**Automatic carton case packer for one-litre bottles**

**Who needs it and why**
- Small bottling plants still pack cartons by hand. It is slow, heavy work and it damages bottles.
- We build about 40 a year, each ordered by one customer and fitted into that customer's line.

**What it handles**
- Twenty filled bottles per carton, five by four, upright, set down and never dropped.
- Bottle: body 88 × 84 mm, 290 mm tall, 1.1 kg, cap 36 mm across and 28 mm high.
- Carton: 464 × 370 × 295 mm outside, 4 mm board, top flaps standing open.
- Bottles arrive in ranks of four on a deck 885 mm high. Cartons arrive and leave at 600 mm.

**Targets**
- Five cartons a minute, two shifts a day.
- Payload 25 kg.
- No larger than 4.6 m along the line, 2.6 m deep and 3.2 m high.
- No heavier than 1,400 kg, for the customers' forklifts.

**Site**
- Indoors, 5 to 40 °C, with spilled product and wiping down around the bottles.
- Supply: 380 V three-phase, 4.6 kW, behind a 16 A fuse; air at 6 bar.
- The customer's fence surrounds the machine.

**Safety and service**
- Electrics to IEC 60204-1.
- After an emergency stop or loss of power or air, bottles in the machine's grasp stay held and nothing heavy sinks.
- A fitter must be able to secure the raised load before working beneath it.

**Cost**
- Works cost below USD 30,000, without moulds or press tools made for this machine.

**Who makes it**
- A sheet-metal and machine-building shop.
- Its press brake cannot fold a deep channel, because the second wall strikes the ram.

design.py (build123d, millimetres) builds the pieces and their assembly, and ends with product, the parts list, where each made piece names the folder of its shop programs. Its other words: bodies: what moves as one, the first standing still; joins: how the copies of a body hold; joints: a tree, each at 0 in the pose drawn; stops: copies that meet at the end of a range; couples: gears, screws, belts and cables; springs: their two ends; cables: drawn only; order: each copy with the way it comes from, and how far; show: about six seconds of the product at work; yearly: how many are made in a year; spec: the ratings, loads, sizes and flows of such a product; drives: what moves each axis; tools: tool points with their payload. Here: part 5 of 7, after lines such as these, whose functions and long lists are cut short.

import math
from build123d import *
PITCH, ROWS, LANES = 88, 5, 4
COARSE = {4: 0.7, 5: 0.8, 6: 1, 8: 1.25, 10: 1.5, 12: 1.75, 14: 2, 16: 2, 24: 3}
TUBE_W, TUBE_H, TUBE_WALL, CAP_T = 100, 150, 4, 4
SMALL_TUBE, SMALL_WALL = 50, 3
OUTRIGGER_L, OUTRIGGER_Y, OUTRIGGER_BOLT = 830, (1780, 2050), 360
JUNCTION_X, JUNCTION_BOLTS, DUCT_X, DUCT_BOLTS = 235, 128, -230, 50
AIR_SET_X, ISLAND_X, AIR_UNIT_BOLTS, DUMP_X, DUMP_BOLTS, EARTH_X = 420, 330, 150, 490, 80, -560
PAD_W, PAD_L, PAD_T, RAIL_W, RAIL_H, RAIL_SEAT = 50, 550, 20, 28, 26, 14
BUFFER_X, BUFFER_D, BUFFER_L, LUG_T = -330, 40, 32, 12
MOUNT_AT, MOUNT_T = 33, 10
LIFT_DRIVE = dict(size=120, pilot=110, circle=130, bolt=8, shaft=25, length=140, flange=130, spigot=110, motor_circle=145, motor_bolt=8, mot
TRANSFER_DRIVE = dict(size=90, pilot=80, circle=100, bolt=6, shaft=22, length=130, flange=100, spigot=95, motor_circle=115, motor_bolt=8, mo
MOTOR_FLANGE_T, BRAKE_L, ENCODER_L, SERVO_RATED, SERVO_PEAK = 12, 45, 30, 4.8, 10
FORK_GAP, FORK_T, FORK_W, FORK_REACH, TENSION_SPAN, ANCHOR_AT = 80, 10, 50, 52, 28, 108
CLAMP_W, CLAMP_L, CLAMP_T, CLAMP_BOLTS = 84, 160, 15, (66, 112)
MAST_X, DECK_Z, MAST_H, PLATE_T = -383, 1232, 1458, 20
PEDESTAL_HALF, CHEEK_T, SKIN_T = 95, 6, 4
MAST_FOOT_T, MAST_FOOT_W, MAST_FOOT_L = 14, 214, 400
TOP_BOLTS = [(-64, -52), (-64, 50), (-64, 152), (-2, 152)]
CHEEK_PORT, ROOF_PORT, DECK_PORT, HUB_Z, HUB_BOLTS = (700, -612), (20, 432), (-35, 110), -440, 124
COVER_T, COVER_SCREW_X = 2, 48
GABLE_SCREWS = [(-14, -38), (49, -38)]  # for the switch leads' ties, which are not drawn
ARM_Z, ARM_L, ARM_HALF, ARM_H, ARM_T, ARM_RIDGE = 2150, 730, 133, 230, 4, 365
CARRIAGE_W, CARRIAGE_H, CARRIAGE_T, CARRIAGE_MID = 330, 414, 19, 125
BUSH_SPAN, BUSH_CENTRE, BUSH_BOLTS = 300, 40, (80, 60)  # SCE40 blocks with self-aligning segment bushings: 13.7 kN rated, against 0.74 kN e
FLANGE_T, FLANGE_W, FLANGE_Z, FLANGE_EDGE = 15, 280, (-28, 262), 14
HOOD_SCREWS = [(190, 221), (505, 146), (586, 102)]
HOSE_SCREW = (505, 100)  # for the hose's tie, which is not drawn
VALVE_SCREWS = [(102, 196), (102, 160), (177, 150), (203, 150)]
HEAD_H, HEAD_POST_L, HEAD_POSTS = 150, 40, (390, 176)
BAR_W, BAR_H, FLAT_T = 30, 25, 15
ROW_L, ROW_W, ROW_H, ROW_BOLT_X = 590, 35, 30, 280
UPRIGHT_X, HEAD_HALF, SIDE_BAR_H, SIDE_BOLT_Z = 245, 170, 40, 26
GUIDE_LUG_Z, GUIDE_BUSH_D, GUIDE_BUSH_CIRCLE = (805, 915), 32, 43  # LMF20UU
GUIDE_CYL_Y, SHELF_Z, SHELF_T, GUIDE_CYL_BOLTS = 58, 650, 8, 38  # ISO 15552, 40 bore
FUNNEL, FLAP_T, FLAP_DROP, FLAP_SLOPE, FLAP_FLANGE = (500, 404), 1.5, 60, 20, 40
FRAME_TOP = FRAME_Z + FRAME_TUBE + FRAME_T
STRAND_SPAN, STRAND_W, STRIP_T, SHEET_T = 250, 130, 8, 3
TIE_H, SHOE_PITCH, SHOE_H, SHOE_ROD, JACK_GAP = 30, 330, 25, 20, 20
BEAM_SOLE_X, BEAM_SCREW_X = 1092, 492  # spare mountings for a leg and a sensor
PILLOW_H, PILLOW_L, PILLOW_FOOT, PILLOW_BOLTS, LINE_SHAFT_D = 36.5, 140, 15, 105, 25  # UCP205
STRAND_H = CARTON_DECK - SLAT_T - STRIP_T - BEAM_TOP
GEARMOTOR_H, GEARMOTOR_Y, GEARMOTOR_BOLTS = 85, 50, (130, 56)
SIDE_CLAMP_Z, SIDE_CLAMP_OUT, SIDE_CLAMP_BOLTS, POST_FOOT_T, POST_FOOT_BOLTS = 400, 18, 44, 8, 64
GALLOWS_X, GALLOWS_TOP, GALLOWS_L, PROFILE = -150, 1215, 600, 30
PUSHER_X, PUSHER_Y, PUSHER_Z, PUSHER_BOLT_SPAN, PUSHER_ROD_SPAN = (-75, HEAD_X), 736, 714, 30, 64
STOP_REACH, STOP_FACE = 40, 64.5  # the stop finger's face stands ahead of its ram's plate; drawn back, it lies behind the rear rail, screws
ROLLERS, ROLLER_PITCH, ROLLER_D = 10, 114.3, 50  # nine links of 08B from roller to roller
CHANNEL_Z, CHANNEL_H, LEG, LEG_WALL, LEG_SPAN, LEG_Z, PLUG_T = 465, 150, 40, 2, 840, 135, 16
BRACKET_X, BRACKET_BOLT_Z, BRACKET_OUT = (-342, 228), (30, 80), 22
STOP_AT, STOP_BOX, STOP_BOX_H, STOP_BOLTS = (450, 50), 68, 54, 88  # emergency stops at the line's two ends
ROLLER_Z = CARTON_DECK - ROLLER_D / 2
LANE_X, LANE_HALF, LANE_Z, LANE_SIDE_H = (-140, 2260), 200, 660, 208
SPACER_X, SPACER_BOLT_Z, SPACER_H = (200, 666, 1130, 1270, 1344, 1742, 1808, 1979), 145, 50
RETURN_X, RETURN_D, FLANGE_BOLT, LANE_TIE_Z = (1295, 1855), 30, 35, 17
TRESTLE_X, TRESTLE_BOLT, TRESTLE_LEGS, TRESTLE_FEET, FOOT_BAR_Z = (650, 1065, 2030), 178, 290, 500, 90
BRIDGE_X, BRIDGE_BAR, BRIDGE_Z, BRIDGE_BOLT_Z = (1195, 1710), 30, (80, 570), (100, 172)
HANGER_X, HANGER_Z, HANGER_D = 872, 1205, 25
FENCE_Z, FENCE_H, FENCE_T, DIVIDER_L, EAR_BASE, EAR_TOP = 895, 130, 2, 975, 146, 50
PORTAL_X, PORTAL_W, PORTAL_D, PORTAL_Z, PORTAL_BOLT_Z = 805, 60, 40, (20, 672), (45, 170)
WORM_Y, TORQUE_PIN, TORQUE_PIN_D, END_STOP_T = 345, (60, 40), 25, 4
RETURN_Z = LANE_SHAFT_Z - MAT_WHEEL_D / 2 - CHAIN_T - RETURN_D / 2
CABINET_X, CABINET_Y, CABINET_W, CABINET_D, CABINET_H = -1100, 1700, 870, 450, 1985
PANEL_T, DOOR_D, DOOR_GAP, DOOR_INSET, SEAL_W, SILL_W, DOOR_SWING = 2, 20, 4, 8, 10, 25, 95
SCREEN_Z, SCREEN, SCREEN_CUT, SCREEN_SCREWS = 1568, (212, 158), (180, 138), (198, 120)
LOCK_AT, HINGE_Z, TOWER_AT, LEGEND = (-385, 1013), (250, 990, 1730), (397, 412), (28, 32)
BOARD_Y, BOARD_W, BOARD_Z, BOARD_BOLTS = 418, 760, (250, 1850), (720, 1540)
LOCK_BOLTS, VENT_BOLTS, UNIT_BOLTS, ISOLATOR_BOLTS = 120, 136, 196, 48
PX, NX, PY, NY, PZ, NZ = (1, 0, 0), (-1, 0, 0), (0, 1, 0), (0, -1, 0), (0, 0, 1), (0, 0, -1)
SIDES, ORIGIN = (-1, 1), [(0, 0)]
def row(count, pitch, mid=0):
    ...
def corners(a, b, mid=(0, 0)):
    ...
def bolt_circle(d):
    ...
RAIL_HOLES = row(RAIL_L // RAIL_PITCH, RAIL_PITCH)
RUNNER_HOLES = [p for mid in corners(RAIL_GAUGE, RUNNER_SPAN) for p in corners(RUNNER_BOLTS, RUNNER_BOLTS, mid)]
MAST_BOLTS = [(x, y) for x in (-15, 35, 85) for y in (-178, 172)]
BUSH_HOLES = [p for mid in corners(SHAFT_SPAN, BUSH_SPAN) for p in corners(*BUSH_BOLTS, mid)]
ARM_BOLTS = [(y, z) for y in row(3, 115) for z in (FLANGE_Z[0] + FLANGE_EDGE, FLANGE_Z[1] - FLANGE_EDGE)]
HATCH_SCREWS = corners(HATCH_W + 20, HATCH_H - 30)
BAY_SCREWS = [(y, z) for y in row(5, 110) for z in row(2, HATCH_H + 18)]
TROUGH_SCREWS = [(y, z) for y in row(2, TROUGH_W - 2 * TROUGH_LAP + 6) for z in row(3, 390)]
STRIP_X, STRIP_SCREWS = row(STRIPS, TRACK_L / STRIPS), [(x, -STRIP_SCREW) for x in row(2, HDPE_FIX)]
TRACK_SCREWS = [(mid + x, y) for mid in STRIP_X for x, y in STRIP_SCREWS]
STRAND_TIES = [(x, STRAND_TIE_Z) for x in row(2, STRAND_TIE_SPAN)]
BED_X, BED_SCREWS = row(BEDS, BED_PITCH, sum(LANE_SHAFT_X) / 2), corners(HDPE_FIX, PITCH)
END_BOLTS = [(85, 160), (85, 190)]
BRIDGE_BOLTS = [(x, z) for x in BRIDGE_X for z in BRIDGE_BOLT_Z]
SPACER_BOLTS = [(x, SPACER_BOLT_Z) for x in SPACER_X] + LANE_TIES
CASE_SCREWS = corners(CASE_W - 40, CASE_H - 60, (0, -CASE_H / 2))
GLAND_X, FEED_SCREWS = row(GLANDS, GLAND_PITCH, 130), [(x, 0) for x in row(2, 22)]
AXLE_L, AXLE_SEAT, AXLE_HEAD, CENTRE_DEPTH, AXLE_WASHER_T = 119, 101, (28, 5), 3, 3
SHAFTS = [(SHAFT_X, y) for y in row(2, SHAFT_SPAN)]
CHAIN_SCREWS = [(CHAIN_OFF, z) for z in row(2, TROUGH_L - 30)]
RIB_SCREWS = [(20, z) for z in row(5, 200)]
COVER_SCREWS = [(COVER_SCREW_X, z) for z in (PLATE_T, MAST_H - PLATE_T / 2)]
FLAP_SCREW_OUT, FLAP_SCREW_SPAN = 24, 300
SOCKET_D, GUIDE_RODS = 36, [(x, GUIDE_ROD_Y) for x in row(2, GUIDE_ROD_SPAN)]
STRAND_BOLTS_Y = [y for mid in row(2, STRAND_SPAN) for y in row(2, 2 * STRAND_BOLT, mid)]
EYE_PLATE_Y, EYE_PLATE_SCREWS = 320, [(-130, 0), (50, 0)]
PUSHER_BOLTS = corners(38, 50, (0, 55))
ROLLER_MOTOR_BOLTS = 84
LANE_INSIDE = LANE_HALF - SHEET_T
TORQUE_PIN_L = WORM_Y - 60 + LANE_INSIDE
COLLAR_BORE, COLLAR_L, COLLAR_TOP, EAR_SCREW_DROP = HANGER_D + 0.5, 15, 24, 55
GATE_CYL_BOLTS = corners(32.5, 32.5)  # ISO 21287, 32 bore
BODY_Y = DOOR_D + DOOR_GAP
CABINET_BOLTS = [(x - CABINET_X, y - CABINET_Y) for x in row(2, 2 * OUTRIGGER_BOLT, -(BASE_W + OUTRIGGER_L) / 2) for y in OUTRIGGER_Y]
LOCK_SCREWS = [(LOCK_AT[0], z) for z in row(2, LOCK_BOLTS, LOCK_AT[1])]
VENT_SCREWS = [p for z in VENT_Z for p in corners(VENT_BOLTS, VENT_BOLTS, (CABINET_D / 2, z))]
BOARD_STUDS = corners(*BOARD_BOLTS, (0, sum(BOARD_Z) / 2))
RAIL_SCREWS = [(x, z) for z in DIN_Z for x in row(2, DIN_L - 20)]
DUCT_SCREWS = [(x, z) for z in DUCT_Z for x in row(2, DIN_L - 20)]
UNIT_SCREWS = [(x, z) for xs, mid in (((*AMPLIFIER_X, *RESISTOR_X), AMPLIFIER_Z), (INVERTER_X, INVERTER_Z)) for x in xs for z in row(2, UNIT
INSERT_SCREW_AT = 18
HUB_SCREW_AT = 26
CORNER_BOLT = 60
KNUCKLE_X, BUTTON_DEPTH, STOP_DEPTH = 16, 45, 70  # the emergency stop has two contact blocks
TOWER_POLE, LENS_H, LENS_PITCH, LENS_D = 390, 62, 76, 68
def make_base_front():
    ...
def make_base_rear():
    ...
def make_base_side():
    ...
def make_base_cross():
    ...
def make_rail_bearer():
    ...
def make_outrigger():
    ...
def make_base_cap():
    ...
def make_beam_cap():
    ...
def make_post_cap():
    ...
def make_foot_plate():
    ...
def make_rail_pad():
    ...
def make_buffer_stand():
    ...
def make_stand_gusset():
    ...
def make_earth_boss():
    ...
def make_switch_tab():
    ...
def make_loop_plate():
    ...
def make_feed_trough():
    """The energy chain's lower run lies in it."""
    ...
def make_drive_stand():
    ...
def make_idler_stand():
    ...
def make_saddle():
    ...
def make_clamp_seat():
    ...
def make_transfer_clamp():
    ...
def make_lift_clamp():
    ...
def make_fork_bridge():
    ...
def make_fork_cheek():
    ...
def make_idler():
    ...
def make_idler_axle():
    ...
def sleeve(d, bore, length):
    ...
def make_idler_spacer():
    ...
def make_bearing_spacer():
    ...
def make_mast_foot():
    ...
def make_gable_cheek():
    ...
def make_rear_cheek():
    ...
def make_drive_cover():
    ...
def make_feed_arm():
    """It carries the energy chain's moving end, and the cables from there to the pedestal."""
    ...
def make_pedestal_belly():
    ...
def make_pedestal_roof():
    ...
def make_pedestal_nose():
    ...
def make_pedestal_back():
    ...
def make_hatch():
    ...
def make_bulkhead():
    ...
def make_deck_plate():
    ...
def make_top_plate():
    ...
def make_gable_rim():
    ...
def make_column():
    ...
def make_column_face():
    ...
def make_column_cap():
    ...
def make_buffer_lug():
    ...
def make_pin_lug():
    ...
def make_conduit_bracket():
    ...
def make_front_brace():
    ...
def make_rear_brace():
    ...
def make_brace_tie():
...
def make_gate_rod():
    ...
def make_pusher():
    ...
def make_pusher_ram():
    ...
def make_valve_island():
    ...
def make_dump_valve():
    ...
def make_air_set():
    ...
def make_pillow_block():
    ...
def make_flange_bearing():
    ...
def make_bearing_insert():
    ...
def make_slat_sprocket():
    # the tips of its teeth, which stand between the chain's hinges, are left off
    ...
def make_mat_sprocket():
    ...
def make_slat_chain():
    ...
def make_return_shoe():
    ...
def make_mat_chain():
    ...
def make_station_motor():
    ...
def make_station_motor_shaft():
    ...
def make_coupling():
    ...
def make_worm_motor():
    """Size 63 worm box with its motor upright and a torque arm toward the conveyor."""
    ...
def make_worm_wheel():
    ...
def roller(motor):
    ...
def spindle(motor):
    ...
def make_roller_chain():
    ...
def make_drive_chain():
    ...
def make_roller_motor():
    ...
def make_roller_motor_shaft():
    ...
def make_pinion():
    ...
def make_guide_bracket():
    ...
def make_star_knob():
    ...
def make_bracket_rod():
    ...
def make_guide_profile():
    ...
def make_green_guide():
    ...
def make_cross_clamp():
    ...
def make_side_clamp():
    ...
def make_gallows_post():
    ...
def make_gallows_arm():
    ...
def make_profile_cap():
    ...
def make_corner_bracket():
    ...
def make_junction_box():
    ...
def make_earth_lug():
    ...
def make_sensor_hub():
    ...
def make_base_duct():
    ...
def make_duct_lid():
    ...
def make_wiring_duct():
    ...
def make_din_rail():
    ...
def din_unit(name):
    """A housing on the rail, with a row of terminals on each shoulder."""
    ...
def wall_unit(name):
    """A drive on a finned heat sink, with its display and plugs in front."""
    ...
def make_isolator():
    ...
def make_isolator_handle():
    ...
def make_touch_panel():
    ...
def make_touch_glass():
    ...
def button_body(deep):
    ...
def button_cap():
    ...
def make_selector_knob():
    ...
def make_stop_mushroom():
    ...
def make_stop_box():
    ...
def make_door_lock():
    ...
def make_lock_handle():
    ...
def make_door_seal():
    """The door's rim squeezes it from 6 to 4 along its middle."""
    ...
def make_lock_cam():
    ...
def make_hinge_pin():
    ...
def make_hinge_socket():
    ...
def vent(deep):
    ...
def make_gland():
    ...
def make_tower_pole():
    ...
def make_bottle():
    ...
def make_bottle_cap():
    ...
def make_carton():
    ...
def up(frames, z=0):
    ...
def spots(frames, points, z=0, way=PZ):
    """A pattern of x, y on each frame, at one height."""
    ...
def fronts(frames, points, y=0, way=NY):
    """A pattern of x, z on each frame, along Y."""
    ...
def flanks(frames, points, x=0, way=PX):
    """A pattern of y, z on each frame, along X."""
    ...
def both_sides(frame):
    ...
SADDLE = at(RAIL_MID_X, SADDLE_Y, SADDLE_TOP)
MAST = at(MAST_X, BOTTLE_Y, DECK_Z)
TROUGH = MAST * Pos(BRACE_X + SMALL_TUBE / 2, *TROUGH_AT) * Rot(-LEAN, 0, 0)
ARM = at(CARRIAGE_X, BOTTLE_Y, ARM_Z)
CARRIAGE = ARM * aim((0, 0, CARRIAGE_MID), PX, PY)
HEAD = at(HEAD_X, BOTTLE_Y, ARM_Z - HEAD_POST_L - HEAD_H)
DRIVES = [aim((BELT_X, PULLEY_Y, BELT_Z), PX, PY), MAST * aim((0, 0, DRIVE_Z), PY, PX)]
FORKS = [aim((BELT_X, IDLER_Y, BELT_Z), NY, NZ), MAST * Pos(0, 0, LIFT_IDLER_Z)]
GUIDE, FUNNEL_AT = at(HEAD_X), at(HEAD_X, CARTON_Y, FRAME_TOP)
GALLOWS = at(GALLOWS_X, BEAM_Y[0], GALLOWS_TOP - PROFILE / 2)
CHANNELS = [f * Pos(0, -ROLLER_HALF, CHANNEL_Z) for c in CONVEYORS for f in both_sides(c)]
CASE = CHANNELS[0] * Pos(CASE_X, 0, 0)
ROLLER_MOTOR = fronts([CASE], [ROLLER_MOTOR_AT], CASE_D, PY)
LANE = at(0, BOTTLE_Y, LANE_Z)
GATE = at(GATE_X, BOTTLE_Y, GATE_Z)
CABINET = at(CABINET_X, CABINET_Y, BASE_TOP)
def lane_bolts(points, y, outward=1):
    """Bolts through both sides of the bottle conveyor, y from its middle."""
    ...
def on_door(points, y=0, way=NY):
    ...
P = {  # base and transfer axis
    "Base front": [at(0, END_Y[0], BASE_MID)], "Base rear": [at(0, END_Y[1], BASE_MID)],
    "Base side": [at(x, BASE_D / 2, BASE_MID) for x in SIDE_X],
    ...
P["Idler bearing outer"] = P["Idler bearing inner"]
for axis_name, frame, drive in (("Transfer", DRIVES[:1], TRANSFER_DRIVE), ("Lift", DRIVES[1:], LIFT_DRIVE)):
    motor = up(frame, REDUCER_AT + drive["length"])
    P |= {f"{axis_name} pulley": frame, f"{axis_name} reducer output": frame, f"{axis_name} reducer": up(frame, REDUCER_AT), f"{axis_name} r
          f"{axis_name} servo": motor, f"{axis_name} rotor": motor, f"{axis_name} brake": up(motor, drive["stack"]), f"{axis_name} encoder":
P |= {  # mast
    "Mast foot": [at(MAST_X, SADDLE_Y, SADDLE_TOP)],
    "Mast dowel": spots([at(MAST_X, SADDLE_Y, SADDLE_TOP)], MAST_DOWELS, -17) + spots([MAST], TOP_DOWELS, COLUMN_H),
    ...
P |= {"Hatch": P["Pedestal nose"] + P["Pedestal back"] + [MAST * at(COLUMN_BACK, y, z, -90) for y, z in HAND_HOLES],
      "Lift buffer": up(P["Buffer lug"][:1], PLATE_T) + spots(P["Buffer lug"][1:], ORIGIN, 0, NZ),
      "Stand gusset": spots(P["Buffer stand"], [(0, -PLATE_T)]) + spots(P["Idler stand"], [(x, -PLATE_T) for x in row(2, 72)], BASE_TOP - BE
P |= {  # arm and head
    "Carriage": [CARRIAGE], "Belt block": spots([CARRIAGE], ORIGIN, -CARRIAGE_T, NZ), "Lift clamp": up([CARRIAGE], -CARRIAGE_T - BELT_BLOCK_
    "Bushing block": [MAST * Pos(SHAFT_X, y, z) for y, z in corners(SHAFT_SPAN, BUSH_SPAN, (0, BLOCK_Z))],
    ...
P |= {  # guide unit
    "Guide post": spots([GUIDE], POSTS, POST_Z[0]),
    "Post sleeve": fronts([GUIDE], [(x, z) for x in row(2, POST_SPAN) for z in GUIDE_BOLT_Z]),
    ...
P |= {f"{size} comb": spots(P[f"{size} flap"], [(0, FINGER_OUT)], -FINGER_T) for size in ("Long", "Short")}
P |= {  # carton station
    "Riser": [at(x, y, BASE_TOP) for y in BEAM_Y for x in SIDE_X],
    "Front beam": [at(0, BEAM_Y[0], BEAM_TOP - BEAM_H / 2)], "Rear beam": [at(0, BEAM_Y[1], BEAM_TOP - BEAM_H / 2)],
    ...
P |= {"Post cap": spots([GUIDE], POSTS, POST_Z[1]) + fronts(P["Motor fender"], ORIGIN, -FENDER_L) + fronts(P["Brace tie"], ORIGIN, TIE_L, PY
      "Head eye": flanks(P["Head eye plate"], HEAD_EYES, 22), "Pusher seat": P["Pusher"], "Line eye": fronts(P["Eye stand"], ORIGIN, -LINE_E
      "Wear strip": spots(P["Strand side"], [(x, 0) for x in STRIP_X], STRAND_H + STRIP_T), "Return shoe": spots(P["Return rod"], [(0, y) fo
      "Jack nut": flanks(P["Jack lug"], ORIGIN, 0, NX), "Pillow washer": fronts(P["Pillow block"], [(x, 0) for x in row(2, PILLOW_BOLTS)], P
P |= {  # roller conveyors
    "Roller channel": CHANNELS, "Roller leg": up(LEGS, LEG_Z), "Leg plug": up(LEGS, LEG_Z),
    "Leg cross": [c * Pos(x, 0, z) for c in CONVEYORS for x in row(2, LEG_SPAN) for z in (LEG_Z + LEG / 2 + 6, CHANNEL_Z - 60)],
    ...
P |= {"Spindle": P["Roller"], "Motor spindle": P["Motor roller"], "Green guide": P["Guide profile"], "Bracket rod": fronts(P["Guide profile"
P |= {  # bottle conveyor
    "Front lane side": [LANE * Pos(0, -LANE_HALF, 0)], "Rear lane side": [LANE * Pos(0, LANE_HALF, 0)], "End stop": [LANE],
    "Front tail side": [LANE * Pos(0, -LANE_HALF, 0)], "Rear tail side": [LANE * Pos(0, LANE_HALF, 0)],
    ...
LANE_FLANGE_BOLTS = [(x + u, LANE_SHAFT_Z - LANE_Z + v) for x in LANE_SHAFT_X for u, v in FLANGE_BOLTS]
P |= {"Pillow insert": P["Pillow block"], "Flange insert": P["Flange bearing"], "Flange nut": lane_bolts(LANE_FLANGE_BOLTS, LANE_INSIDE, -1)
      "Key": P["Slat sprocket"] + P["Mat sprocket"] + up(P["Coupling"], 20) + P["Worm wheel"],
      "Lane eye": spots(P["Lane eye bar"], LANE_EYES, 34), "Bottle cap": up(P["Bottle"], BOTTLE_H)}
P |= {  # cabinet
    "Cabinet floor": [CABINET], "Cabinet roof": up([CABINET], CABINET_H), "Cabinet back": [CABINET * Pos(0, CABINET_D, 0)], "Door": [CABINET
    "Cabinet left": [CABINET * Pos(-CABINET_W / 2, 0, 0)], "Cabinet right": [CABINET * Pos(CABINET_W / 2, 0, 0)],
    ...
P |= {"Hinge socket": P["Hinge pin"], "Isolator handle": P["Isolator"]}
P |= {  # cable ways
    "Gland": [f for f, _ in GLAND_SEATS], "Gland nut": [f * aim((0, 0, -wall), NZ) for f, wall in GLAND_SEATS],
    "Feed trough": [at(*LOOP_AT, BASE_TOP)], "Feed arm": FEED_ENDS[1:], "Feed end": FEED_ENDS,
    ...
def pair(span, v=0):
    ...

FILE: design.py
SCREWS = {  # all but those of covers and electrics go in with medium thread locker, as do the studs of buffers, sockets and piston rods
    "Rail screw": ("ISO4762 M8x30", spots(P["Profile rail"], [(0, y) for y in RAIL_HOLES], RAIL_SEAT)),
    "Runner screw": ("ISO4762 M8x20", spots([SADDLE], RUNNER_HOLES, -9)),
    "Mast bolt": ("ISO4017 M12x30", spots(P["Mast foot"], MAST_BOLTS, MAST_FOOT_T)),
    "Transfer reducer screw": ("ISO4762 M6x25", spots(DRIVES[:1], bolt_circle(TRANSFER_DRIVE["circle"]), MOUNT_AT, NZ)),
    "Lift reducer screw": ("ISO7380 M8x25", spots(DRIVES[1:], bolt_circle(LIFT_DRIVE["circle"]), MOUNT_AT, NZ)),  # low heads, which the belt's edge passes
    "Transfer servo screw": ("ISO4762 M8x25", spots(P["Transfer servo"], bolt_circle(TRANSFER_DRIVE["motor_circle"]), MOTOR_FLANGE_T)),
    "Lift servo screw": ("ISO4762 M8x25", spots(P["Lift servo"], bolt_circle(LIFT_DRIVE["motor_circle"]), MOTOR_FLANGE_T)),
    "Pulley screw": ("ISO4762 M8x25", spots(P["End washer"], ORIGIN, 0, NZ)),
    "Tension screw": ("ISO4017 M10x70", spots(FORKS, [(0, y) for y in row(2, TENSION_SPAN)], ANCHOR_AT + PLATE_T)),
    "Transfer clamp screw": ("ISO4762 M8x45", spots(P["Transfer clamp"], corners(*CLAMP_BOLTS), 0, NZ)),
    "Lift clamp screw": ("ISO4762 M8x90", spots([CARRIAGE], corners(*CLAMP_BOLTS))),
    "Top plate screw": ("ISO4762 M10x35", spots([MAST], TOP_BOLTS, MAST_H)),
    "Shaft screw": ("ISO4017 M12x35", spots([MAST], SHAFTS, MAST_H)),
    "Hatch screw": ("ISO7380 M5x10", fronts(P["Hatch"], HATCH_SCREWS, -COVER_T)),
    "Drive cover screw": ("ISO7380 M6x12", flanks(P["Drive cover"], BAY_SCREWS, -SKIN_T, NX)),
    "Feed screw": ("ISO7380 M5x12", spots(P["Feed end"], FEED_SCREWS, SHEET_T)),
    "Gable screw": ("ISO7380 M5x12", flanks([MAST], GABLE_SCREWS, PEDESTAL_HALF)),
    "Hub bolt": ("ISO7380 M4x12", spots(P["Sensor hub"], pair(HUB_BOLTS), -CHEEK_T, NZ)),
    "Cover screw": ("ISO7380 M6x12", fronts(P["Yellow cover"], COVER_SCREWS, -COVER_T)),
    "Trough screw": ("ISO7380 M5x12", flanks([TROUGH], TROUGH_SCREWS, COVER_T) + flanks([TROUGH], CHAIN_SCREWS, COVER_T + 3)),
    "Rib screw": ("ISO4762 M5x25", flanks([TROUGH], RIB_SCREWS, COVER_T + FLAT_T)),
    "Bushing screw": ("ISO4762 M8x70", spots([CARRIAGE], BUSH_HOLES, -CARRIAGE_T - BUSH_CENTRE - 20, NZ)),
    "Arm bolt": ("ISO4762 M12x30", flanks([ARM], ARM_BOLTS, FLANGE_T)),
    "Hood screw": ("ISO7380 M4x8", [f for s in SIDES for f in fronts([ARM], HOOD_SCREWS, s * (ARM_HALF + COVER_T), (0, s, 0))]),
    "Hose screw": ("ISO7380 M4x8", fronts([ARM], [HOSE_SCREW], -ARM_HALF)),
    "Valve screw": ("ISO7380 M4x12", fronts([ARM], VALVE_SCREWS, -ARM_HALF)),
    "Head bolt": ("ISO4762 M12x90", spots([HEAD], corners(*HEAD_POSTS), HEAD_H - BAR_H, NZ)),
    "Top bar screw": ("ISO4762 M8x45", flanks(both_sides(HEAD), pair(HEAD_POSTS[1], HEAD_H - BAR_H / 2), UPRIGHT_X + BAR_W / 2)),
    "Upright screw": ("ISO7380 M8x30", fronts(both_sides(HEAD), pair(2 * UPRIGHT_X, SIDE_BOLT_Z) + pair(2 * UPRIGHT_X, HEAD_H - BAR_H / 2), -HEAD_HALF - FLAT_T)),
    "Side bar screw": ("ISO4762 M6x45", flanks(both_sides(HEAD), pair(2 * HEAD_HALF - FLAT_T, BAR_H / 2), ROW_BOLT_X + BAR_W / 2)),
    "Row bolt": ("ISO4762 M8x45", spots(P["Cross bar"], [(0, y) for y in row(LANES, PITCH)], BAR_H)),
    "Manifold screw": ("ISO4762 M8x45", flanks(both_sides(HEAD), [(0, HEAD_H - BAR_H / 2)], UPRIGHT_X + BAR_W / 2)),
    "Guide plate bolt": ("ISO4017 M10x65", up(P["Post sleeve"], SMALL_TUBE)),
    "Guide cylinder screw": ("ISO4762 M6x20", spots(P["Guide cylinder"], corners(GUIDE_CYL_BOLTS, GUIDE_CYL_BOLTS), -SHELF_T, NZ)),
    "Guide bushing screw": ("ISO4762 M5x12", spots(P["Guide bushing"], bolt_circle(GUIDE_BUSH_CIRCLE), 3)),
    "Socket bolt": ("ISO4017 M10x80", spots([GUIDE], GUIDE_RODS, FRAME_TOP)),
    "Flap screw": ("ISO4017 M6x12", spots(P["Long flap"] + P["Short flap"], pair(FLAP_SCREW_SPAN, FLAP_SCREW_OUT), FLAP_T)),
    "Strand bolt": ("ISO4762 M8x16", spots(P["Station tie"], [(0, y) for y in STRAND_BOLTS_Y], TIE_H / 2 + SHEET_T)),
    "Strip screw": ("ISO10642 M5x20", spots(P["Wear strip"], STRIP_SCREWS, -0.3)),
    "Pillow bolt": ("ISO4017 M10x35", up(P["Pillow washer"], 2)),
    "Jack screw": ("ISO4017 M8x45", flanks(P["Jack lug"], ORIGIN, LUG_T + JACK_GAP - 45, NX)),
    "Strand tie bolt": ("ISO4017 M8x20", fronts(P["Strand side"], STRAND_TIES, -STRAND_W / 2)),
    "Beam screw": ("ISO4017 M6x16", fronts(P["Front beam"], [(BEAM_SCREW_X, 0)], -SMALL_TUBE / 2)),
    "Motor bolt": ("ISO4017 M8x25", spots(P["Motor seat"], corners(*GEARMOTOR_BOLTS), 12)),
    "Hub screw": ("ISO4026 M6x12", flanks(P["Slat sprocket"] + P["Mat sprocket"] + P["Coupling"], [(0, HUB_SCREW_AT)], LINE_SHAFT_D / 2 + 12)
                  + flanks(P["Coupling"], [(0, -HUB_SCREW_AT)], 22 / 2 + 12)),
    "Pinion screw": ("ISO4026 M6x8", flanks(P["Pinion"], [(0, -12)], 15 / 2 + 8)),
    "Insert screw": ("ISO4026 M6x6", fronts(P["Pillow insert"] + P["Flange insert"], [(0, INSERT_SCREW_AT)], LINE_SHAFT_D / 2 + 6, PY)),
    "Post foot bolt": ("ISO4017 M6x20", spots(P["Post foot"], pair(POST_FOOT_BOLTS), POST_FOOT_T)),
    "Side clamp screw": ("ISO4762 M6x20", fronts(P["Side clamp"], pair(SIDE_CLAMP_BOLTS), -8)),
    "Gallows bolt": ("ISO4017 M6x20", spots(P["Gallows post"], pair(POST_FOOT_BOLTS))),
    "Gallows foot screw": ("ISO10642 M8x25", up(P["Gallows foot"], POST_FOOT_T - 0.3)),
    "Gallows arm screw": ("ISO7380 M8x45", up([GALLOWS], PROFILE / 2)),
    "Profile screw": ("ISO4762 M5x12", spots(P["Corner bracket"], [(0, CORNER_BOLT)], -6, NZ) + fronts(P["Corner bracket"], [(0, -CORNER_BOLT)], 6, PY)
                      + flanks(P["Head eye plate"], EYE_PLATE_SCREWS, SHEET_T)),
    "Pusher screw": ("ISO4762 M6x50", spots(P["Pusher"], PUSHER_BOLTS, 42)),
    "Finger screw": ("ISO7380 M6x50", fronts(P["Stop finger"], pair(PUSHER_BOLT_SPAN), -STOP_REACH)),
    "Box screw": ("ISO4762 M6x20", spots(P["Junction box"], pair(JUNCTION_BOLTS), 8) + spots(P["Valve island"] + P["Air set"], pair(AIR_UNIT_BOLTS), 8)
                  + spots(P["Dump valve"], pair(DUMP_BOLTS), 8)),
    "Duct screw": ("ISO7380 M6x16", spots(P["Base duct"], pair(DUCT_BOLTS), 2)),
    "Roller bolt": ("ISO4017 M8x16", fronts(CHANNELS, [(x, ROLLER_Z - CHANNEL_Z) for x in row(ROLLERS, ROLLER_PITCH)])),
    "Roller motor bolt": ("ISO4017 M8x16", spots(ROLLER_MOTOR, corners(ROLLER_MOTOR_BOLTS, ROLLER_MOTOR_BOLTS), -SHEET_T, NZ)),
    "Case screw": ("ISO7380 M5x12", fronts([CASE], CASE_SCREWS)),
    "Stop box screw": ("ISO4762 M5x16", spots(P["Stop box"], pair(STOP_BOLTS), 8)),
    "Bracket bolt": ("ISO4017 M6x20", fronts(P["Guide bracket"], [(0, z) for z in BRACKET_BOLT_Z], -8)),
    "Sole bolt": ("ISO4762 M8x25", spots(P["Trestle sole"], [(0, s * TRESTLE_BOLT) for s in SIDES], POST_FOOT_T)),
    "Trestle bolt": ("ISO4762 M8x12", spots(P["Trestle top"], [(0, s * TRESTLE_BOLT) for s in SIDES], POST_FOOT_T + SHEET_T)),
    "Spacer bolt": ("ISO4017 M8x20", lane_bolts(SPACER_BOLTS + [(x, RETURN_Z - LANE_Z) for x in RETURN_X], LANE_HALF)),
    "Bearer screw": ("ISO10642 M5x35", spots(P["Bed bearer"], [(x, 0) for x in SPACER_X], -0.3)),
    "Bed screw": ("ISO10642 M5x20", spots(P["Wear bed"], BED_SCREWS, -0.3)),
    "Flange bolt": ("ISO4017 M14x35", lane_bolts(LANE_FLANGE_BOLTS, LANE_HALF + 13)),
    "Torque bolt": ("ISO4017 M8x20", spots(P["Torque pin"], ORIGIN, -SHEET_T, NZ) + up(P["Torque pin"], TORQUE_PIN_L + 5)),
    "Portal bolt": ("ISO4017 M6x16", lane_bolts([(PORTAL_X, z) for z in PORTAL_BOLT_Z], LANE_INSIDE, -1)),
    "Bridge bolt": ("ISO4017 M6x45", lane_bolts(BRIDGE_BOLTS, LANE_HALF + BRIDGE_BAR)),
    "Bridge rod bolt": ("ISO4017 M8x45", lane_bolts([(x, HANGER_Z - LANE_Z) for x in BRIDGE_X], LANE_HALF + BRIDGE_BAR)),
    "Hanger bolt": ("ISO4017 M8x25", lane_bolts([(HANGER_X, HANGER_Z - LANE_Z)], LANE_HALF + 8)),
    "Collar screw": ("ISO4026 M6x12", spots(P["Ear collar"], [(0, COLLAR_L / 2)], HANGER_D / 2 + 12)),
    "Ear screw": ("ISO7380 M6x12", fronts(P["Ear collar"], [(0, -EAR_SCREW_DROP)], -FENCE_T)),
    "End stop bolt": ("ISO7380 M6x16", lane_bolts(END_BOLTS, LANE_HALF + END_STOP_T)),
    "Gate cylinder screw": ("ISO4762 M6x25", spots([GATE], GATE_CYL_BOLTS, LUG_T)),
    "Cabinet bolt": ("ISO4017 M8x16", spots([CABINET], CABINET_BOLTS, SHEET_T)),
    "Board bolt": ("ISO4017 M8x16", on_door(BOARD_STUDS, BOARD_Y)),
    "Board screw": ("ISO7380 M4x12", on_door(RAIL_SCREWS, BOARD_Y - 1) + on_door(DUCT_SCREWS, BOARD_Y - 2) + on_door(UNIT_SCREWS, BOARD_Y - 4)),
    "Vent screw": ("ISO7380 M4x8", flanks([CABINET], VENT_SCREWS, PANEL_T - CABINET_W / 2)),
    "Door screw": ("ISO7380 M4x8", on_door(corners(*SCREEN_SCREWS, (0, SCREEN_Z)) + LOCK_SCREWS, PANEL_T, PY)),
    "Earth screw": ("ISO4017 M6x10", up(P["Earth lug"], 1.5)),
    "Isolator screw": ("ISO7380 M4x16", spots(P["Isolator"], corners(ISOLATOR_BOLTS, ISOLATOR_BOLTS), 6)),
    "Cam screw": ("ISO4017 M6x12", on_door([LOCK_AT], BODY_Y + PANEL_T + 4, PY)),
}
SCREW_KINDS = {"ISO4762": "Cap screw", "ISO4017": "Hex bolt", "ISO7380": "Button screw", "ISO10642": "Countersunk screw", "ISO4026": "Set screw"}
SCREW_AT, SCREW_SIZES, SCREW_COPIES = {use: places for use, (_, places) in SCREWS.items()}, {}, {}
for use, (standard, places) in SCREWS.items():  # a size with several uses is one piece of the parts list
    kind, size = standard.split()
    piece = f"{SCREW_KINDS[kind]} {size}" if sum(other == standard for other, _ in SCREWS.values()) > 1 else use
    placed = P.setdefault(piece, [])
    SCREW_SIZES[piece], SCREW_COPIES[use] = standard, [f"{piece}-{len(placed) + k + 1}" for k in range(len(places))]
    placed += places
RIVET_SEATS = {  # the piece that takes rivet nuts: their thread and their places
    "Base front": (6, up(SCREW_AT["Box screw"][:2], -8) + up(SCREW_AT["Duct screw"], -2)), "Base cross": (6, up(SCREW_AT["Box screw"][2:4] + SCREW_AT["Box screw"][6:], -8)), "Base rear": (6, up(SCREW_AT["Box screw"][4:6], -8)),
    "Base side-2": (8, up(SCREW_AT["Sole bolt"], -POST_FOOT_T)), "Outrigger": (8, spots(P["Outrigger"], pair(2 * OUTRIGGER_BOLT), TUBE_W / 2)),
    "Station tie": (8, up(SCREW_AT["Strand bolt"], -SHEET_T)), "Rear beam": (6, up(SCREW_AT["Post foot bolt"][2:], -POST_FOOT_T)),
    "Front beam": (6, up(SCREW_AT["Post foot bolt"][:2] + SCREW_AT["Gallows bolt"], -POST_FOOT_T) + up(SCREW_AT["Side clamp screw"], -8) + SCREW_AT["Beam screw"]),
    "Front brace": (5, up(SCREW_AT["Trough screw"][:3], -COVER_T)), "Rear brace": (5, up(SCREW_AT["Trough screw"][3:6], -COVER_T)),
    "Strand side": (5, spots(P["Strand side"], TRACK_SCREWS, STRAND_H)), "Chain case": (5, up(SCREW_AT["Case screw"], -COVER_T)),
    "Roller channel": (6, up(SCREW_AT["Bracket bolt"], -8)), "Portal post": (6, up(SCREW_AT["Portal bolt"], -SHEET_T)),
    "Front lane side": (6, fronts([LANE], END_BOLTS, -LANE_HALF)), "Rear lane side": (6, fronts([LANE], END_BOLTS, LANE_HALF, PY)),
    "Front tail side": (6, fronts([LANE], BRIDGE_BOLTS, -LANE_HALF)), "Rear tail side": (6, fronts([LANE], BRIDGE_BOLTS, LANE_HALF, PY)),
    "Mounting board": (4, on_door(RAIL_SCREWS + DUCT_SCREWS + UNIT_SCREWS, BOARD_Y)),
}
RIVET_NUTS = {}
for host, (size, seats) in RIVET_SEATS.items():
    placed = P.setdefault(f"Rivet nut M{size}", [])
    RIVET_NUTS[host] = [f"Rivet nut M{size}-{len(placed) + k + 1}" for k in range(len(seats))]
    placed += seats


def copies(name, piece):
    return [place * piece for place in P[name]]


def screws(name):
    return copies(name, screw(SCREW_SIZES[name]))


if __name__ == "__main__":
    assembly = Compound(children=[
        *copies("Base front", make_base_front()),  # Base front
        *copies("Base rear", make_base_rear()),  # Base rear
        *copies("Base side", make_base_side()),  # Base side
        *copies("Base cross", make_base_cross()),  # Base cross
        *copies("Base cap", make_base_cap()),  # Base cap
        *copies("Rail bearer", make_rail_bearer()),  # Rail bearer
        *copies("Outrigger", make_outrigger()),  # Outrigger
        *copies("Foot plate", make_foot_plate()),  # Foot plate
        *copies("Machine pad", make_machine_pad()),  # Machine pad
        *copies("Machine stud", make_machine_stud()),  # Machine stud
        *copies("Machine nut", nut(24, 36, 21.5)),  # Machine nut
        *copies("Rail pad", make_rail_pad()),  # Rail pad
        *copies("Profile rail", make_profile_rail()),  # Profile rail
        *copies("Runner block", make_runner_block()),  # Runner block
        *copies("Saddle", make_saddle()),  # Saddle
        *copies("Buffer stand", make_buffer_stand()),  # Buffer stand
        *copies("Switch tab", make_switch_tab()),  # Switch tab
        *copies("Drive stand", make_drive_stand()),  # Drive stand
        *copies("Idler stand", make_idler_stand()),  # Idler stand
        *copies("Transfer belt", make_transfer_belt()),  # Transfer belt
        *copies("Clamp seat", make_clamp_seat()),  # Clamp seat
        *copies("Transfer clamp", make_transfer_clamp()),  # Transfer clamp
        *copies("End washer", make_end_washer()),  # End washer
        *copies("Fork bridge", make_fork_bridge()),  # Fork bridge
        *copies("Fork cheek", make_fork_cheek()),  # Fork cheek
        *copies("Idler", make_idler()),  # Idler
        *copies("Idler axle", make_idler_axle()),  # Idler axle
        *copies("Axle washer", sleeve(37, 13, AXLE_WASHER_T)),  # Axle washer
        *copies("Axle nut", lock_nut(12, 18, 10.8)),  # Axle nut
        *copies("Idler spacer", make_idler_spacer()),  # Idler spacer
        *copies("Bearing spacer", make_bearing_spacer()),  # Bearing spacer
        *copies("Idler bearing inner", make_bearing_inner()),  # Idler bearing inner
        *copies("Tension nut", nut(10, 16, 8.4)),  # Tension nut
        *copies("Idler bearing outer", make_bearing_outer()),  # Idler bearing outer
        *copies("Transfer pulley", pulley(TRANSFER_DRIVE)),  # Transfer pulley

        *copies("Transfer reducer output", reducer_output(TRANSFER_DRIVE)),  # Transfer reducer output
        *copies("Transfer reducer", reducer(TRANSFER_DRIVE)),  # Transfer reducer
        *copies("Transfer reducer input", reducer_input(TRANSFER_DRIVE)),  # Transfer reducer input
        *copies("Transfer servo", servo(TRANSFER_DRIVE)),  # Transfer servo
        *copies("Transfer rotor", servo_rotor(TRANSFER_DRIVE)),  # Transfer rotor
        *copies("Transfer encoder", encoder(TRANSFER_DRIVE)),  # Transfer encoder
        *copies("Transfer brake", brake(TRANSFER_DRIVE)),  # Transfer brake
        *copies("Lift pulley", pulley(LIFT_DRIVE)),  # Lift pulley
        *copies("Lift reducer output", reducer_output(LIFT_DRIVE)),  # Lift reducer output
        *copies("Lift reducer", reducer(LIFT_DRIVE)),  # Lift reducer
        *copies("Lift reducer input", reducer_input(LIFT_DRIVE)),  # Lift reducer input
        *copies("Lift servo", servo(LIFT_DRIVE)),  # Lift servo
        *copies("Lift rotor", servo_rotor(LIFT_DRIVE)),  # Lift rotor
        *copies("Lift encoder", encoder(LIFT_DRIVE)),  # Lift encoder
        *copies("Lift brake", brake(LIFT_DRIVE)),  # Lift brake
        *copies("Mast foot", make_mast_foot()),  # Mast foot
        *copies("Mast dowel", make_dowel()),  # Mast dowel
        *copies("Gable cheek", make_gable_cheek()),  # Gable cheek
        *copies("Rear cheek", make_rear_cheek()),  # Rear cheek
        *copies("Pedestal belly", make_pedestal_belly()),  # Pedestal belly
        *copies("Pedestal roof", make_pedestal_roof()),  # Pedestal roof
        *copies("Deck plate", make_deck_plate()),  # Deck plate
        *copies("Column", make_column()),  # Column
        *copies("Pedestal nose", make_pedestal_nose()),  # Pedestal nose
        *copies("Pedestal back", make_pedestal_back()),  # Pedestal back
        *copies("Bulkhead", make_bulkhead()),  # Bulkhead
        *copies("Gable rim", make_gable_rim()),  # Gable rim
        *copies("Column face", make_column_face()),  # Column face
        *copies("Column cap", make_column_cap()),  # Column cap
        *copies("Top plate", make_top_plate()),  # Top plate
        *copies("Buffer lug", make_buffer_lug()),  # Buffer lug
        *copies("Front brace", make_front_brace()),  # Front brace
        *copies("Rear brace", make_rear_brace()),  # Rear brace
        *copies("Brace tie", make_brace_tie()),  # Brace tie
        *copies("Trough", make_trough()),  # Trough
        *copies("Trough rib", make_trough_rib()),  # Trough rib
        *copies("Cable chain", make_cable_chain()),  # Cable chain
        *copies("Yellow cover", make_yellow_cover()),  # Yellow cover
        *copies("Cover lug", make_cover_lug()),  # Cover lug
        *copies("Trough nut", lock_nut(5, 8, 4.7)),  # Trough nut
        *copies("Lift shaft", make_lift_shaft()),  # Lift shaft
        *copies("Conduit bracket", make_conduit_bracket()),  # Conduit bracket
        *copies("Lift belt", make_lift_belt()),  # Lift belt
        *copies("Lift switch", barrel_sensor()),  # Lift switch
        *copies("Transfer switch", barrel_sensor()),  # Transfer switch
        *copies("Transfer buffer", make_buffer()),  # Transfer buffer
        *copies("Hatch", make_hatch()),  # Hatch
        *copies("Drive cover", make_drive_cover()),  # Drive cover
        *copies("Pin lug", make_pin_lug()),  # Pin lug
        *copies("Lock plunger", make_lock_plunger()),  # Lock plunger
        *copies("Lock pin", make_lock_pin()),  # Lock pin
        *copies("Lift buffer", make_buffer()),  # Lift buffer
        *copies("Stand gusset", make_stand_gusset()),  # Stand gusset
        *copies("Carriage", make_carriage()),  # Carriage
        *copies("Belt block", make_belt_block()),  # Belt block
        *copies("Lift clamp", make_lift_clamp()),  # Lift clamp
        *copies("Bushing block", make_bushing_block()),  # Bushing block
        *copies("Arm flange", make_arm_flange()),  # Arm flange
        *copies("Arm", make_arm()),  # Arm
        *copies("Arm back", make_arm_back()),  # Arm back
        *copies("Hood", make_hood()),  # Hood
        *copies("Arm rib", make_arm_rib()),  # Arm rib
        *copies("Arm pad", make_arm_pad()),  # Arm pad
        *copies("Hood skirt", make_hood_skirt()),  # Hood skirt
        *copies("Arm plate", make_arm_plate()),  # Arm plate
        *copies("Grip valve", make_grip_valve()),  # Grip valve
        *copies("Grommet", make_grommet()),  # Grommet
        *copies("Head post", make_head_post()),  # Head post
        *copies("Top bar", make_top_bar()),  # Top bar
        *copies("Top cross bar", make_top_cross_bar()),  # Top cross bar
        *copies("Head upright", make_head_upright()),  # Head upright
        *copies("Side bar", make_side_bar()),  # Side bar
        *copies("Cross bar", make_cross_bar()),  # Cross bar
        *copies("Row bar", make_row_bar()),  # Row bar
        *copies("Manifold", make_manifold()),  # Manifold
        *copies("Inlet fitting", make_inlet_fitting()),  # Inlet fitting
        *copies("Gallery plug", make_gallery_plug()),  # Gallery plug
        *copies("Port fitting", make_port_fitting()),  # Port fitting
        *copies("Stem", make_stem()),  # Stem
        *copies("Air tube", make_air_tube()),  # Air tube
        *copies("Stem fitting", make_stem_fitting()),  # Stem fitting
        *copies("Stem bush", make_stem_bush()),  # Stem bush
        *copies("Stem spring", make_stem_spring()),  # Stem spring
        *copies("Cup seal", o_ring(54, 2)),  # Cup seal
        *copies("Tube seal", o_ring(12, 2)),  # Tube seal
        *copies("Cup", make_cup()),  # Cup
        *copies("Cup head", make_cup_head()),  # Cup head
        *copies("Grip sleeve", make_grip_sleeve()),  # Grip sleeve
        *copies("Piston", make_piston()),  # Piston
        *copies("Piston seal", o_ring(48, 3)),  # Piston seal
        *copies("Guide post", make_guide_post()),  # Guide post
        *copies("Post sleeve", make_post_sleeve()),  # Post sleeve
        *copies("Post gusset", make_post_gusset()),  # Post gusset
        *copies("Guide plate", make_guide_plate()),  # Guide plate
        *copies("Cylinder shelf", make_cylinder_shelf()),  # Cylinder shelf
        *copies("Guide lug", make_guide_lug()),  # Guide lug
        *copies("Guide bushing", make_guide_bushing()),  # Guide bushing
        *copies("Guide cylinder", make_guide_cylinder()),  # Guide cylinder
        *copies("Guide piston", make_guide_piston()),  # Guide piston
        *copies("Piston nut", nut(12, 18, 6)),  # Piston nut
        *copies("Rod socket", make_rod_socket()),  # Rod socket
        *copies("Guide rod", make_guide_rod()),  # Guide rod
        *copies("Rod plate", make_rod_plate()),  # Rod plate
        *copies("Frame top", make_frame_top()),  # Frame top
        *copies("Frame bar", make_frame_bar()),  # Frame bar
        *copies("Frame side", make_frame_side()),  # Frame side
        *copies("Frame cap", make_frame_cap()),  # Frame cap
        *copies("Long flap", make_long_flap()),  # Long flap
        *copies("Short flap", make_short_flap()),  # Short flap
        *copies("Long comb", make_long_comb()),  # Long comb
        *copies("Short comb", make_short_comb()),  # Short comb
        *copies("Frame sleeve", make_frame_sleeve()),  # Frame sleeve
        *copies("Floating joint", make_floating_joint()),  # Floating joint
        *copies("Riser", make_riser()),  # Riser
        *copies("Front beam", make_front_beam()),  # Front beam
        *copies("Rear beam", make_rear_beam()),  # Rear beam
        *copies("Backing bar", make_backing_bar()),  # Backing bar
        *copies("Jack lug", make_jack_lug()),  # Jack lug
        *copies("Jack nut", nut(8, 13, 6.8)),  # Jack nut
        *copies("Pillow washer", sleeve(20, 10.5, 2)),  # Pillow washer
        *copies("Return rod", make_return_rod()),  # Return rod
        *copies("Return shoe", make_return_shoe()),  # Return shoe
        *copies("Eye stand", make_eye_stand()),  # Eye stand
        *copies("Line eye", barrel_sensor()),  # Line eye
        *copies("Strand tie", make_strand_tie()),  # Strand tie
        *copies("Beam cap", make_beam_cap()),  # Beam cap
        *copies("Station tie", make_station_tie()),  # Station tie
        *copies("Motor stool", make_motor_stool()),  # Motor stool
        *copies("Motor seat", make_motor_seat()),  # Motor seat
        *copies("Motor fender", make_motor_fender()),  # Motor fender
        *copies("Strand side", make_strand_side()),  # Strand side
        *copies("Wear strip", make_wear_strip()),  # Wear strip
        *copies("Slat chain", make_slat_chain()),  # Slat chain
        *copies("Station drive shaft", make_station_drive_shaft()),  # Station drive shaft
        *copies("Station tail shaft", make_station_tail_shaft()),  # Station tail shaft
        *copies("Slat sprocket", make_slat_sprocket()),  # Slat sprocket
        *copies("Pillow block", make_pillow_block()),  # Pillow block
        *copies("Coupling", make_coupling()),  # Coupling
        *copies("Station motor", make_station_motor()),  # Station motor
        *copies("Station motor shaft", make_station_motor_shaft()),  # Station motor shaft
        *copies("Carton rail", make_carton_rail()),  # Carton rail
        *copies("Rail stem", make_rail_stem()),  # Rail stem
        *copies("Post foot", make_post_foot()),  # Post foot
        *copies("Rail post", make_rail_post()),  # Rail post
        *copies("Side clamp", make_side_clamp()),  # Side clamp
        *copies("Cross clamp", make_cross_clamp()),  # Cross clamp
        *copies("Carton eye", barrel_sensor()),  # Carton eye
        *copies("Gallows foot", make_gallows_foot()),  # Gallows foot
        *copies("Gallows post", make_gallows_post()),  # Gallows post
        *copies("Gallows arm", make_gallows_arm()),  # Gallows arm
        *copies("Profile cap", make_profile_cap()),  # Profile cap
        *copies("Corner bracket", make_corner_bracket()),  # Corner bracket
        *copies("Head eye plate", make_head_eye_plate()),  # Head eye plate
        *copies("Pusher post", make_pusher_post()),  # Pusher post
        *copies("Pusher", make_pusher()),  # Pusher
        *copies("Pusher ram", make_pusher_ram()),  # Pusher ram
        *copies("Stop finger", make_stop_finger()),  # Stop finger
        *copies("Clamp pad", make_clamp_pad()),  # Clamp pad
        *copies("Junction box", make_junction_box()),  # Junction box
        *copies("Base duct", make_base_duct()),  # Base duct
        *copies("Duct lid", make_duct_lid()),  # Duct lid
        *copies("Valve island", make_valve_island()),  # Valve island
        *copies("Dump valve", make_dump_valve()),  # Dump valve
        *copies("Air set", make_air_set()),  # Air set
        *copies("Post cap", make_post_cap()),  # Post cap
        *copies("Head eye", barrel_sensor()),  # Head eye
        *copies("Pusher seat", make_pusher_seat()),  # Pusher seat
        *copies("Roller channel", make_roller_channel()),  # Roller channel
        *copies("Roller leg", make_roller_leg()),  # Roller leg
        *copies("Leg plug", make_leg_plug()),  # Leg plug
        *copies("Leg cross", make_leg_cross()),  # Leg cross
        *copies("Stretcher", make_stretcher()),  # Stretcher
        *copies("Leg nut", nut(16, 24, 14.8)),  # Leg nut
        *copies("Round foot", make_round_foot()),  # Round foot
        *copies("Foot stud", make_foot_stud()),  # Foot stud
        *copies("Castor", make_castor()),  # Castor
        *copies("Castor wheel", make_castor_wheel()),  # Castor wheel
        *copies("Roller", roller(False)),  # Roller
        *copies("Motor roller", roller(True)),  # Motor roller
        *copies("Roller chain", make_roller_chain()),  # Roller chain
        *copies("Drive chain", make_drive_chain()),  # Drive chain
        *copies("Chain case", make_chain_case()),  # Chain case
        *copies("Chain cover", make_chain_cover()),  # Chain cover
        *copies("Stop plate", make_stop_plate()),  # Stop plate
        *copies("Stop box", make_stop_box()),  # Stop box
        *copies("Box mushroom", make_stop_mushroom()),  # Box mushroom
        *copies("Roller motor", make_roller_motor()),  # Roller motor
        *copies("Roller motor shaft", make_roller_motor_shaft()),  # Roller motor shaft
        *copies("Pinion", make_pinion()),  # Pinion
        *copies("Guide bracket", make_guide_bracket()),  # Guide bracket
        *copies("Star knob", make_star_knob()),  # Star knob
        *copies("Guide profile", make_guide_profile()),  # Guide profile
        *copies("Spindle", spindle(False)),  # Spindle
        *copies("Motor spindle", spindle(True)),  # Motor spindle
        *copies("Green guide", make_green_guide()),  # Green guide
        *copies("Bracket rod", make_bracket_rod()),  # Bracket rod
        *copies("Front lane side", make_front_lane_side()),  # Front lane side
        *copies("Rear lane side", make_rear_lane_side()),  # Rear lane side
        *copies("Front tail side", make_front_tail_side()),  # Front tail side
        *copies("Rear tail side", make_rear_tail_side()),  # Rear tail side
        *copies("Splice strip", make_splice_strip()),  # Splice strip
        *copies("Portal register", make_portal_register()),  # Portal register
        *copies("End stop", make_end_stop()),  # End stop
        *copies("Bed spacer", make_bed_spacer()),  # Bed spacer
        *copies("Bed bearer", make_bed_bearer()),  # Bed bearer
        *copies("Wear bed", make_wear_bed()),  # Wear bed
        *copies("Return bar", make_return_bar()),  # Return bar
        *copies("Lane tie", make_lane_tie()),  # Lane tie
        *copies("Lane drive shaft", make_lane_drive_shaft()),  # Lane drive shaft
        *copies("Lane tail shaft", make_lane_tail_shaft()),  # Lane tail shaft
        *copies("Mat sprocket", make_mat_sprocket()),  # Mat sprocket
        *copies("Mat chain", make_mat_chain()),  # Mat chain
        *copies("Flange bearing", make_flange_bearing()),  # Flange bearing
        *copies("Worm motor", make_worm_motor()),  # Worm motor
        *copies("Worm wheel", make_worm_wheel()),  # Worm wheel
        *copies("Torque pin", make_torque_pin()),  # Torque pin
        *copies("Trestle top", make_trestle_top()),  # Trestle top
        *copies("Trestle sole", make_trestle_sole()),  # Trestle sole
        *copies("Short leg", make_short_leg()),  # Short leg
        *copies("Long leg", make_long_leg()),  # Long leg
        *copies("Foot bar", make_foot_bar()),  # Foot bar
        *copies("Foot boss", make_foot_boss()),  # Foot boss
        *copies("Foot nut", nut(16, 24, 14.8)),  # Foot nut
        *copies("Bridge post", make_bridge_post()),  # Bridge post
        *copies("Hanger rod", make_hanger_rod()),  # Hanger rod
        *copies("Side guide", make_side_guide()),  # Side guide
        *copies("Lane divider", make_lane_divider()),  # Lane divider
        *copies("Ear collar", make_ear_collar()),  # Ear collar
        *copies("Portal post", make_portal_post()),  # Portal post
        *copies("Portal cap", make_portal_cap()),  # Portal cap
        *copies("Gate beam", make_gate_beam()),  # Gate beam
        *copies("Hanger arm", make_hanger_arm()),  # Hanger arm
        *copies("Lane eye tab", make_lane_eye_tab()),  # Lane eye tab
        *copies("Lane eye bar", make_lane_eye_bar()),  # Lane eye bar
        *copies("Gate cylinder", make_gate_cylinder()),  # Gate cylinder
        *copies("Gate piston", make_gate_piston()),  # Gate piston
        *copies("Gate bush", make_gate_bush()),  # Gate bush
        *copies("Gate rod", make_gate_rod()),  # Gate rod
        *copies("Gate bar", make_gate_bar()),  # Gate bar
        *copies("Gate pad", make_gate_pad()),  # Gate pad
        *copies("Bottle", make_bottle()),  # Bottle
        *copies("Carton", make_carton()),  # Carton
        *copies("Pillow insert", make_bearing_insert()),  # Pillow insert
        *copies("Flange insert", make_bearing_insert()),  # Flange insert
        *copies("Flange nut", lock_nut(14, 21, 12.8)),  # Flange nut
        *copies("Key", make_key()),  # Key
        *copies("Lane eye", barrel_sensor()),  # Lane eye
        *copies("Bottle cap", make_bottle_cap()),  # Bottle cap
        *copies("Cabinet floor", make_cabinet_floor()),  # Cabinet floor
        *copies("Cabinet roof", make_cabinet_roof()),  # Cabinet roof
        *copies("Cabinet back", make_cabinet_back()),  # Cabinet back
        *copies("Door", make_door()),  # Door
        *copies("Door stop", make_door_stop()),  # Door stop
        *copies("Cabinet left", make_cabinet_left()),  # Cabinet left
        *copies("Cabinet right", make_cabinet_right()),  # Cabinet right
        *copies("Cabinet sill", make_cabinet_sill()),  # Cabinet sill
        *copies("Door seal", make_door_seal()),  # Door seal
        *copies("Hinge pin", make_hinge_pin()),  # Hinge pin
        *copies("Door plate", make_door_plate()),  # Door plate
        *copies("Door lock", make_door_lock()),  # Door lock
        *copies("Lock handle", make_lock_handle()),  # Lock handle
        *copies("Lock cam", make_lock_cam()),  # Lock cam
        *copies("Touch panel", make_touch_panel()),  # Touch panel
        *copies("Touch glass", make_touch_glass()),  # Touch glass
        *copies("Button body", button_body(BUTTON_DEPTH)),  # Button body
        *copies("Stop body", button_body(STOP_DEPTH)),  # Stop body
        *copies("Button nut", nut(22, 28, 6)),  # Button nut
        *copies("Pilot lens", button_cap()),  # Pilot lens
        *copies("Selector knob", make_selector_knob()),  # Selector knob
        *copies("Green button", button_cap()),  # Green button
        *copies("Amber button", button_cap()),  # Amber button
        *copies("Stop mushroom", make_stop_mushroom()),  # Stop mushroom
        *copies("Red button", button_cap()),  # Red button
        *copies("Tower pole", make_tower_pole()),  # Tower pole
        *copies("Green lens", sleeve(LENS_D, 30, LENS_H)),  # Green lens
        *copies("Amber lens", sleeve(LENS_D, 30, LENS_H)),  # Amber lens
        *copies("Red lens", sleeve(LENS_D, 30, LENS_H)),  # Red lens
        *copies("Filter fan", vent(45)),  # Filter fan
        *copies("Exhaust filter", vent(15)),  # Exhaust filter
        *copies("Board standoff", make_board_standoff()),  # Board standoff
        *copies("Mounting board", make_mounting_board()),  # Mounting board
        *copies("DIN rail", make_din_rail()),  # DIN rail
        *copies("Wiring duct", make_wiring_duct()),  # Wiring duct
        *copies("Network switch", din_unit("Network switch")),  # Network switch
        *copies("Controller", din_unit("Controller")),  # Controller
        *copies("IO module", din_unit("IO module")),  # IO module
        *copies("Safety relay", din_unit("Safety relay")),  # Safety relay
        *copies("Isolator", make_isolator()),  # Isolator
        *copies("Breaker", din_unit("Breaker")),  # Breaker
        *copies("Contactor", din_unit("Contactor")),  # Contactor
        *copies("Power supply", din_unit("Power supply")),  # Power supply
        *copies("Terminal strip", din_unit("Terminal strip")),  # Terminal strip
        *copies("Lift amplifier", wall_unit("Lift amplifier")),  # Lift amplifier
        *copies("Transfer amplifier", wall_unit("Transfer amplifier")),  # Transfer amplifier
        *copies("Braking resistor", wall_unit("Braking resistor")),  # Braking resistor
        *copies("Inverter", wall_unit("Inverter")),  # Inverter
        *copies("Hinge socket", make_hinge_socket()),  # Hinge socket
        *copies("Isolator handle", make_isolator_handle()),  # Isolator handle
        *copies("Gland", make_gland()),  # Gland
        *copies("Gland nut", nut(32, 40, 7)),  # Gland nut
        *copies("Loop plate", make_loop_plate()),  # Loop plate
        *copies("Feed trough", make_feed_trough()),  # Feed trough
        *copies("Feed arm", make_feed_arm()),  # Feed arm
        *copies("Feed end", make_feed_end()),  # Feed end
        *copies("Sensor hub", make_sensor_hub()),  # Sensor hub
        *copies("Earth boss", make_earth_boss()),  # Earth boss
        *copies("Earth lug", make_earth_lug()),  # Earth lug
        *copies("Earth nut", nut(6, 10, 5.2)),  # Earth nut
        *copies("Sensor nut", nut(12, 17, 4)),  # Sensor nut
        *screws("Rail screw"),  # Rail screw
        *screws("Runner screw"),  # Runner screw
        *screws("Mast bolt"),  # Mast bolt
        *screws("Cap screw M6x25"),  # Cap screw M6x25
        *screws("Lift reducer screw"),  # Lift reducer screw
        *screws("Cap screw M8x25"),  # Cap screw M8x25
        *screws("Tension screw"),  # Tension screw
        *screws("Cap screw M8x45"),  # Cap screw M8x45
        *screws("Lift clamp screw"),  # Lift clamp screw
        *screws("Top plate screw"),  # Top plate screw
        *screws("Shaft screw"),  # Shaft screw
        *screws("Hatch screw"),  # Hatch screw
        *screws("Button screw M6x12"),  # Button screw M6x12
        *screws("Button screw M5x12"),  # Button screw M5x12
        *screws("Button screw M4x12"),  # Button screw M4x12
        *screws("Rib screw"),  # Rib screw
        *screws("Bushing screw"),  # Bushing screw
        *screws("Arm bolt"),  # Arm bolt
        *screws("Button screw M4x8"),  # Button screw M4x8
        *screws("Head bolt"),  # Head bolt
        *screws("Upright screw"),  # Upright screw
        *screws("Side bar screw"),  # Side bar screw
        *screws("Guide plate bolt"),  # Guide plate bolt
        *screws("Cap screw M6x20"),  # Cap screw M6x20
        *screws("Cap screw M5x12"),  # Cap screw M5x12
        *screws("Socket bolt"),  # Socket bolt
        *screws("Hex bolt M6x12"),  # Hex bolt M6x12
        *screws("Strand bolt"),  # Strand bolt
        *screws("Countersunk screw M5x20"),  # Countersunk screw M5x20
        *screws("Pillow bolt"),  # Pillow bolt
        *screws("Hex bolt M8x45"),  # Hex bolt M8x45
        *screws("Hex bolt M8x20"),  # Hex bolt M8x20
        *screws("Hex bolt M6x16"),  # Hex bolt M6x16
        *screws("Hex bolt M8x25"),  # Hex bolt M8x25
        *screws("Set screw M6x12"),  # Set screw M6x12
        *screws("Pinion screw"),  # Pinion screw
        *screws("Insert screw"),  # Insert screw
        *screws("Hex bolt M6x20"),  # Hex bolt M6x20
        *screws("Gallows foot screw"),  # Gallows foot screw
        *screws("Gallows arm screw"),  # Gallows arm screw
        *screws("Pusher screw"),  # Pusher screw
        *screws("Finger screw"),  # Finger screw
        *screws("Button screw M6x16"),  # Button screw M6x16
        *screws("Hex bolt M8x16"),  # Hex bolt M8x16
        *screws("Stop box screw"),  # Stop box screw
        *screws("Trestle bolt"),  # Trestle bolt
        *screws("Bearer screw"),  # Bearer screw
        *screws("Flange bolt"),  # Flange bolt
        *screws("Bridge bolt"),  # Bridge bolt
        *screws("Earth screw"),  # Earth screw
        *screws("Isolator screw"),  # Isolator screw
        *copies("Rivet nut M6", rivet_nut(6)),  # Rivet nut M6
        *copies("Rivet nut M8", rivet_nut(8)),  # Rivet nut M8
        *copies("Rivet nut M5", rivet_nut(5)),  # Rivet nut M5
        *copies("Rivet nut M4", rivet_nut(4)),  # Rivet nut M4
    ])


# ======== The product

def n(name, *numbers):
    """The copies of a piece, or the screws of one use: those numbered, or all."""
    names = SCREW_COPIES.get(name) or [f"{name}-{k + 1}" for k in range(len(P[name]))]
    return [names[k - 1] for k in numbers] or list(names)


def every(*items):
    return [copy for item in items for copy in (item if isinstance(item, list) else n(item) if item in P or item in SCREWS else [item])]


def thread(d, start, end, pitch=None, male=False):
    return {"male": male, "d": d, "pitch": pitch or COARSE[d], "from": list(start), "to": list(end)}
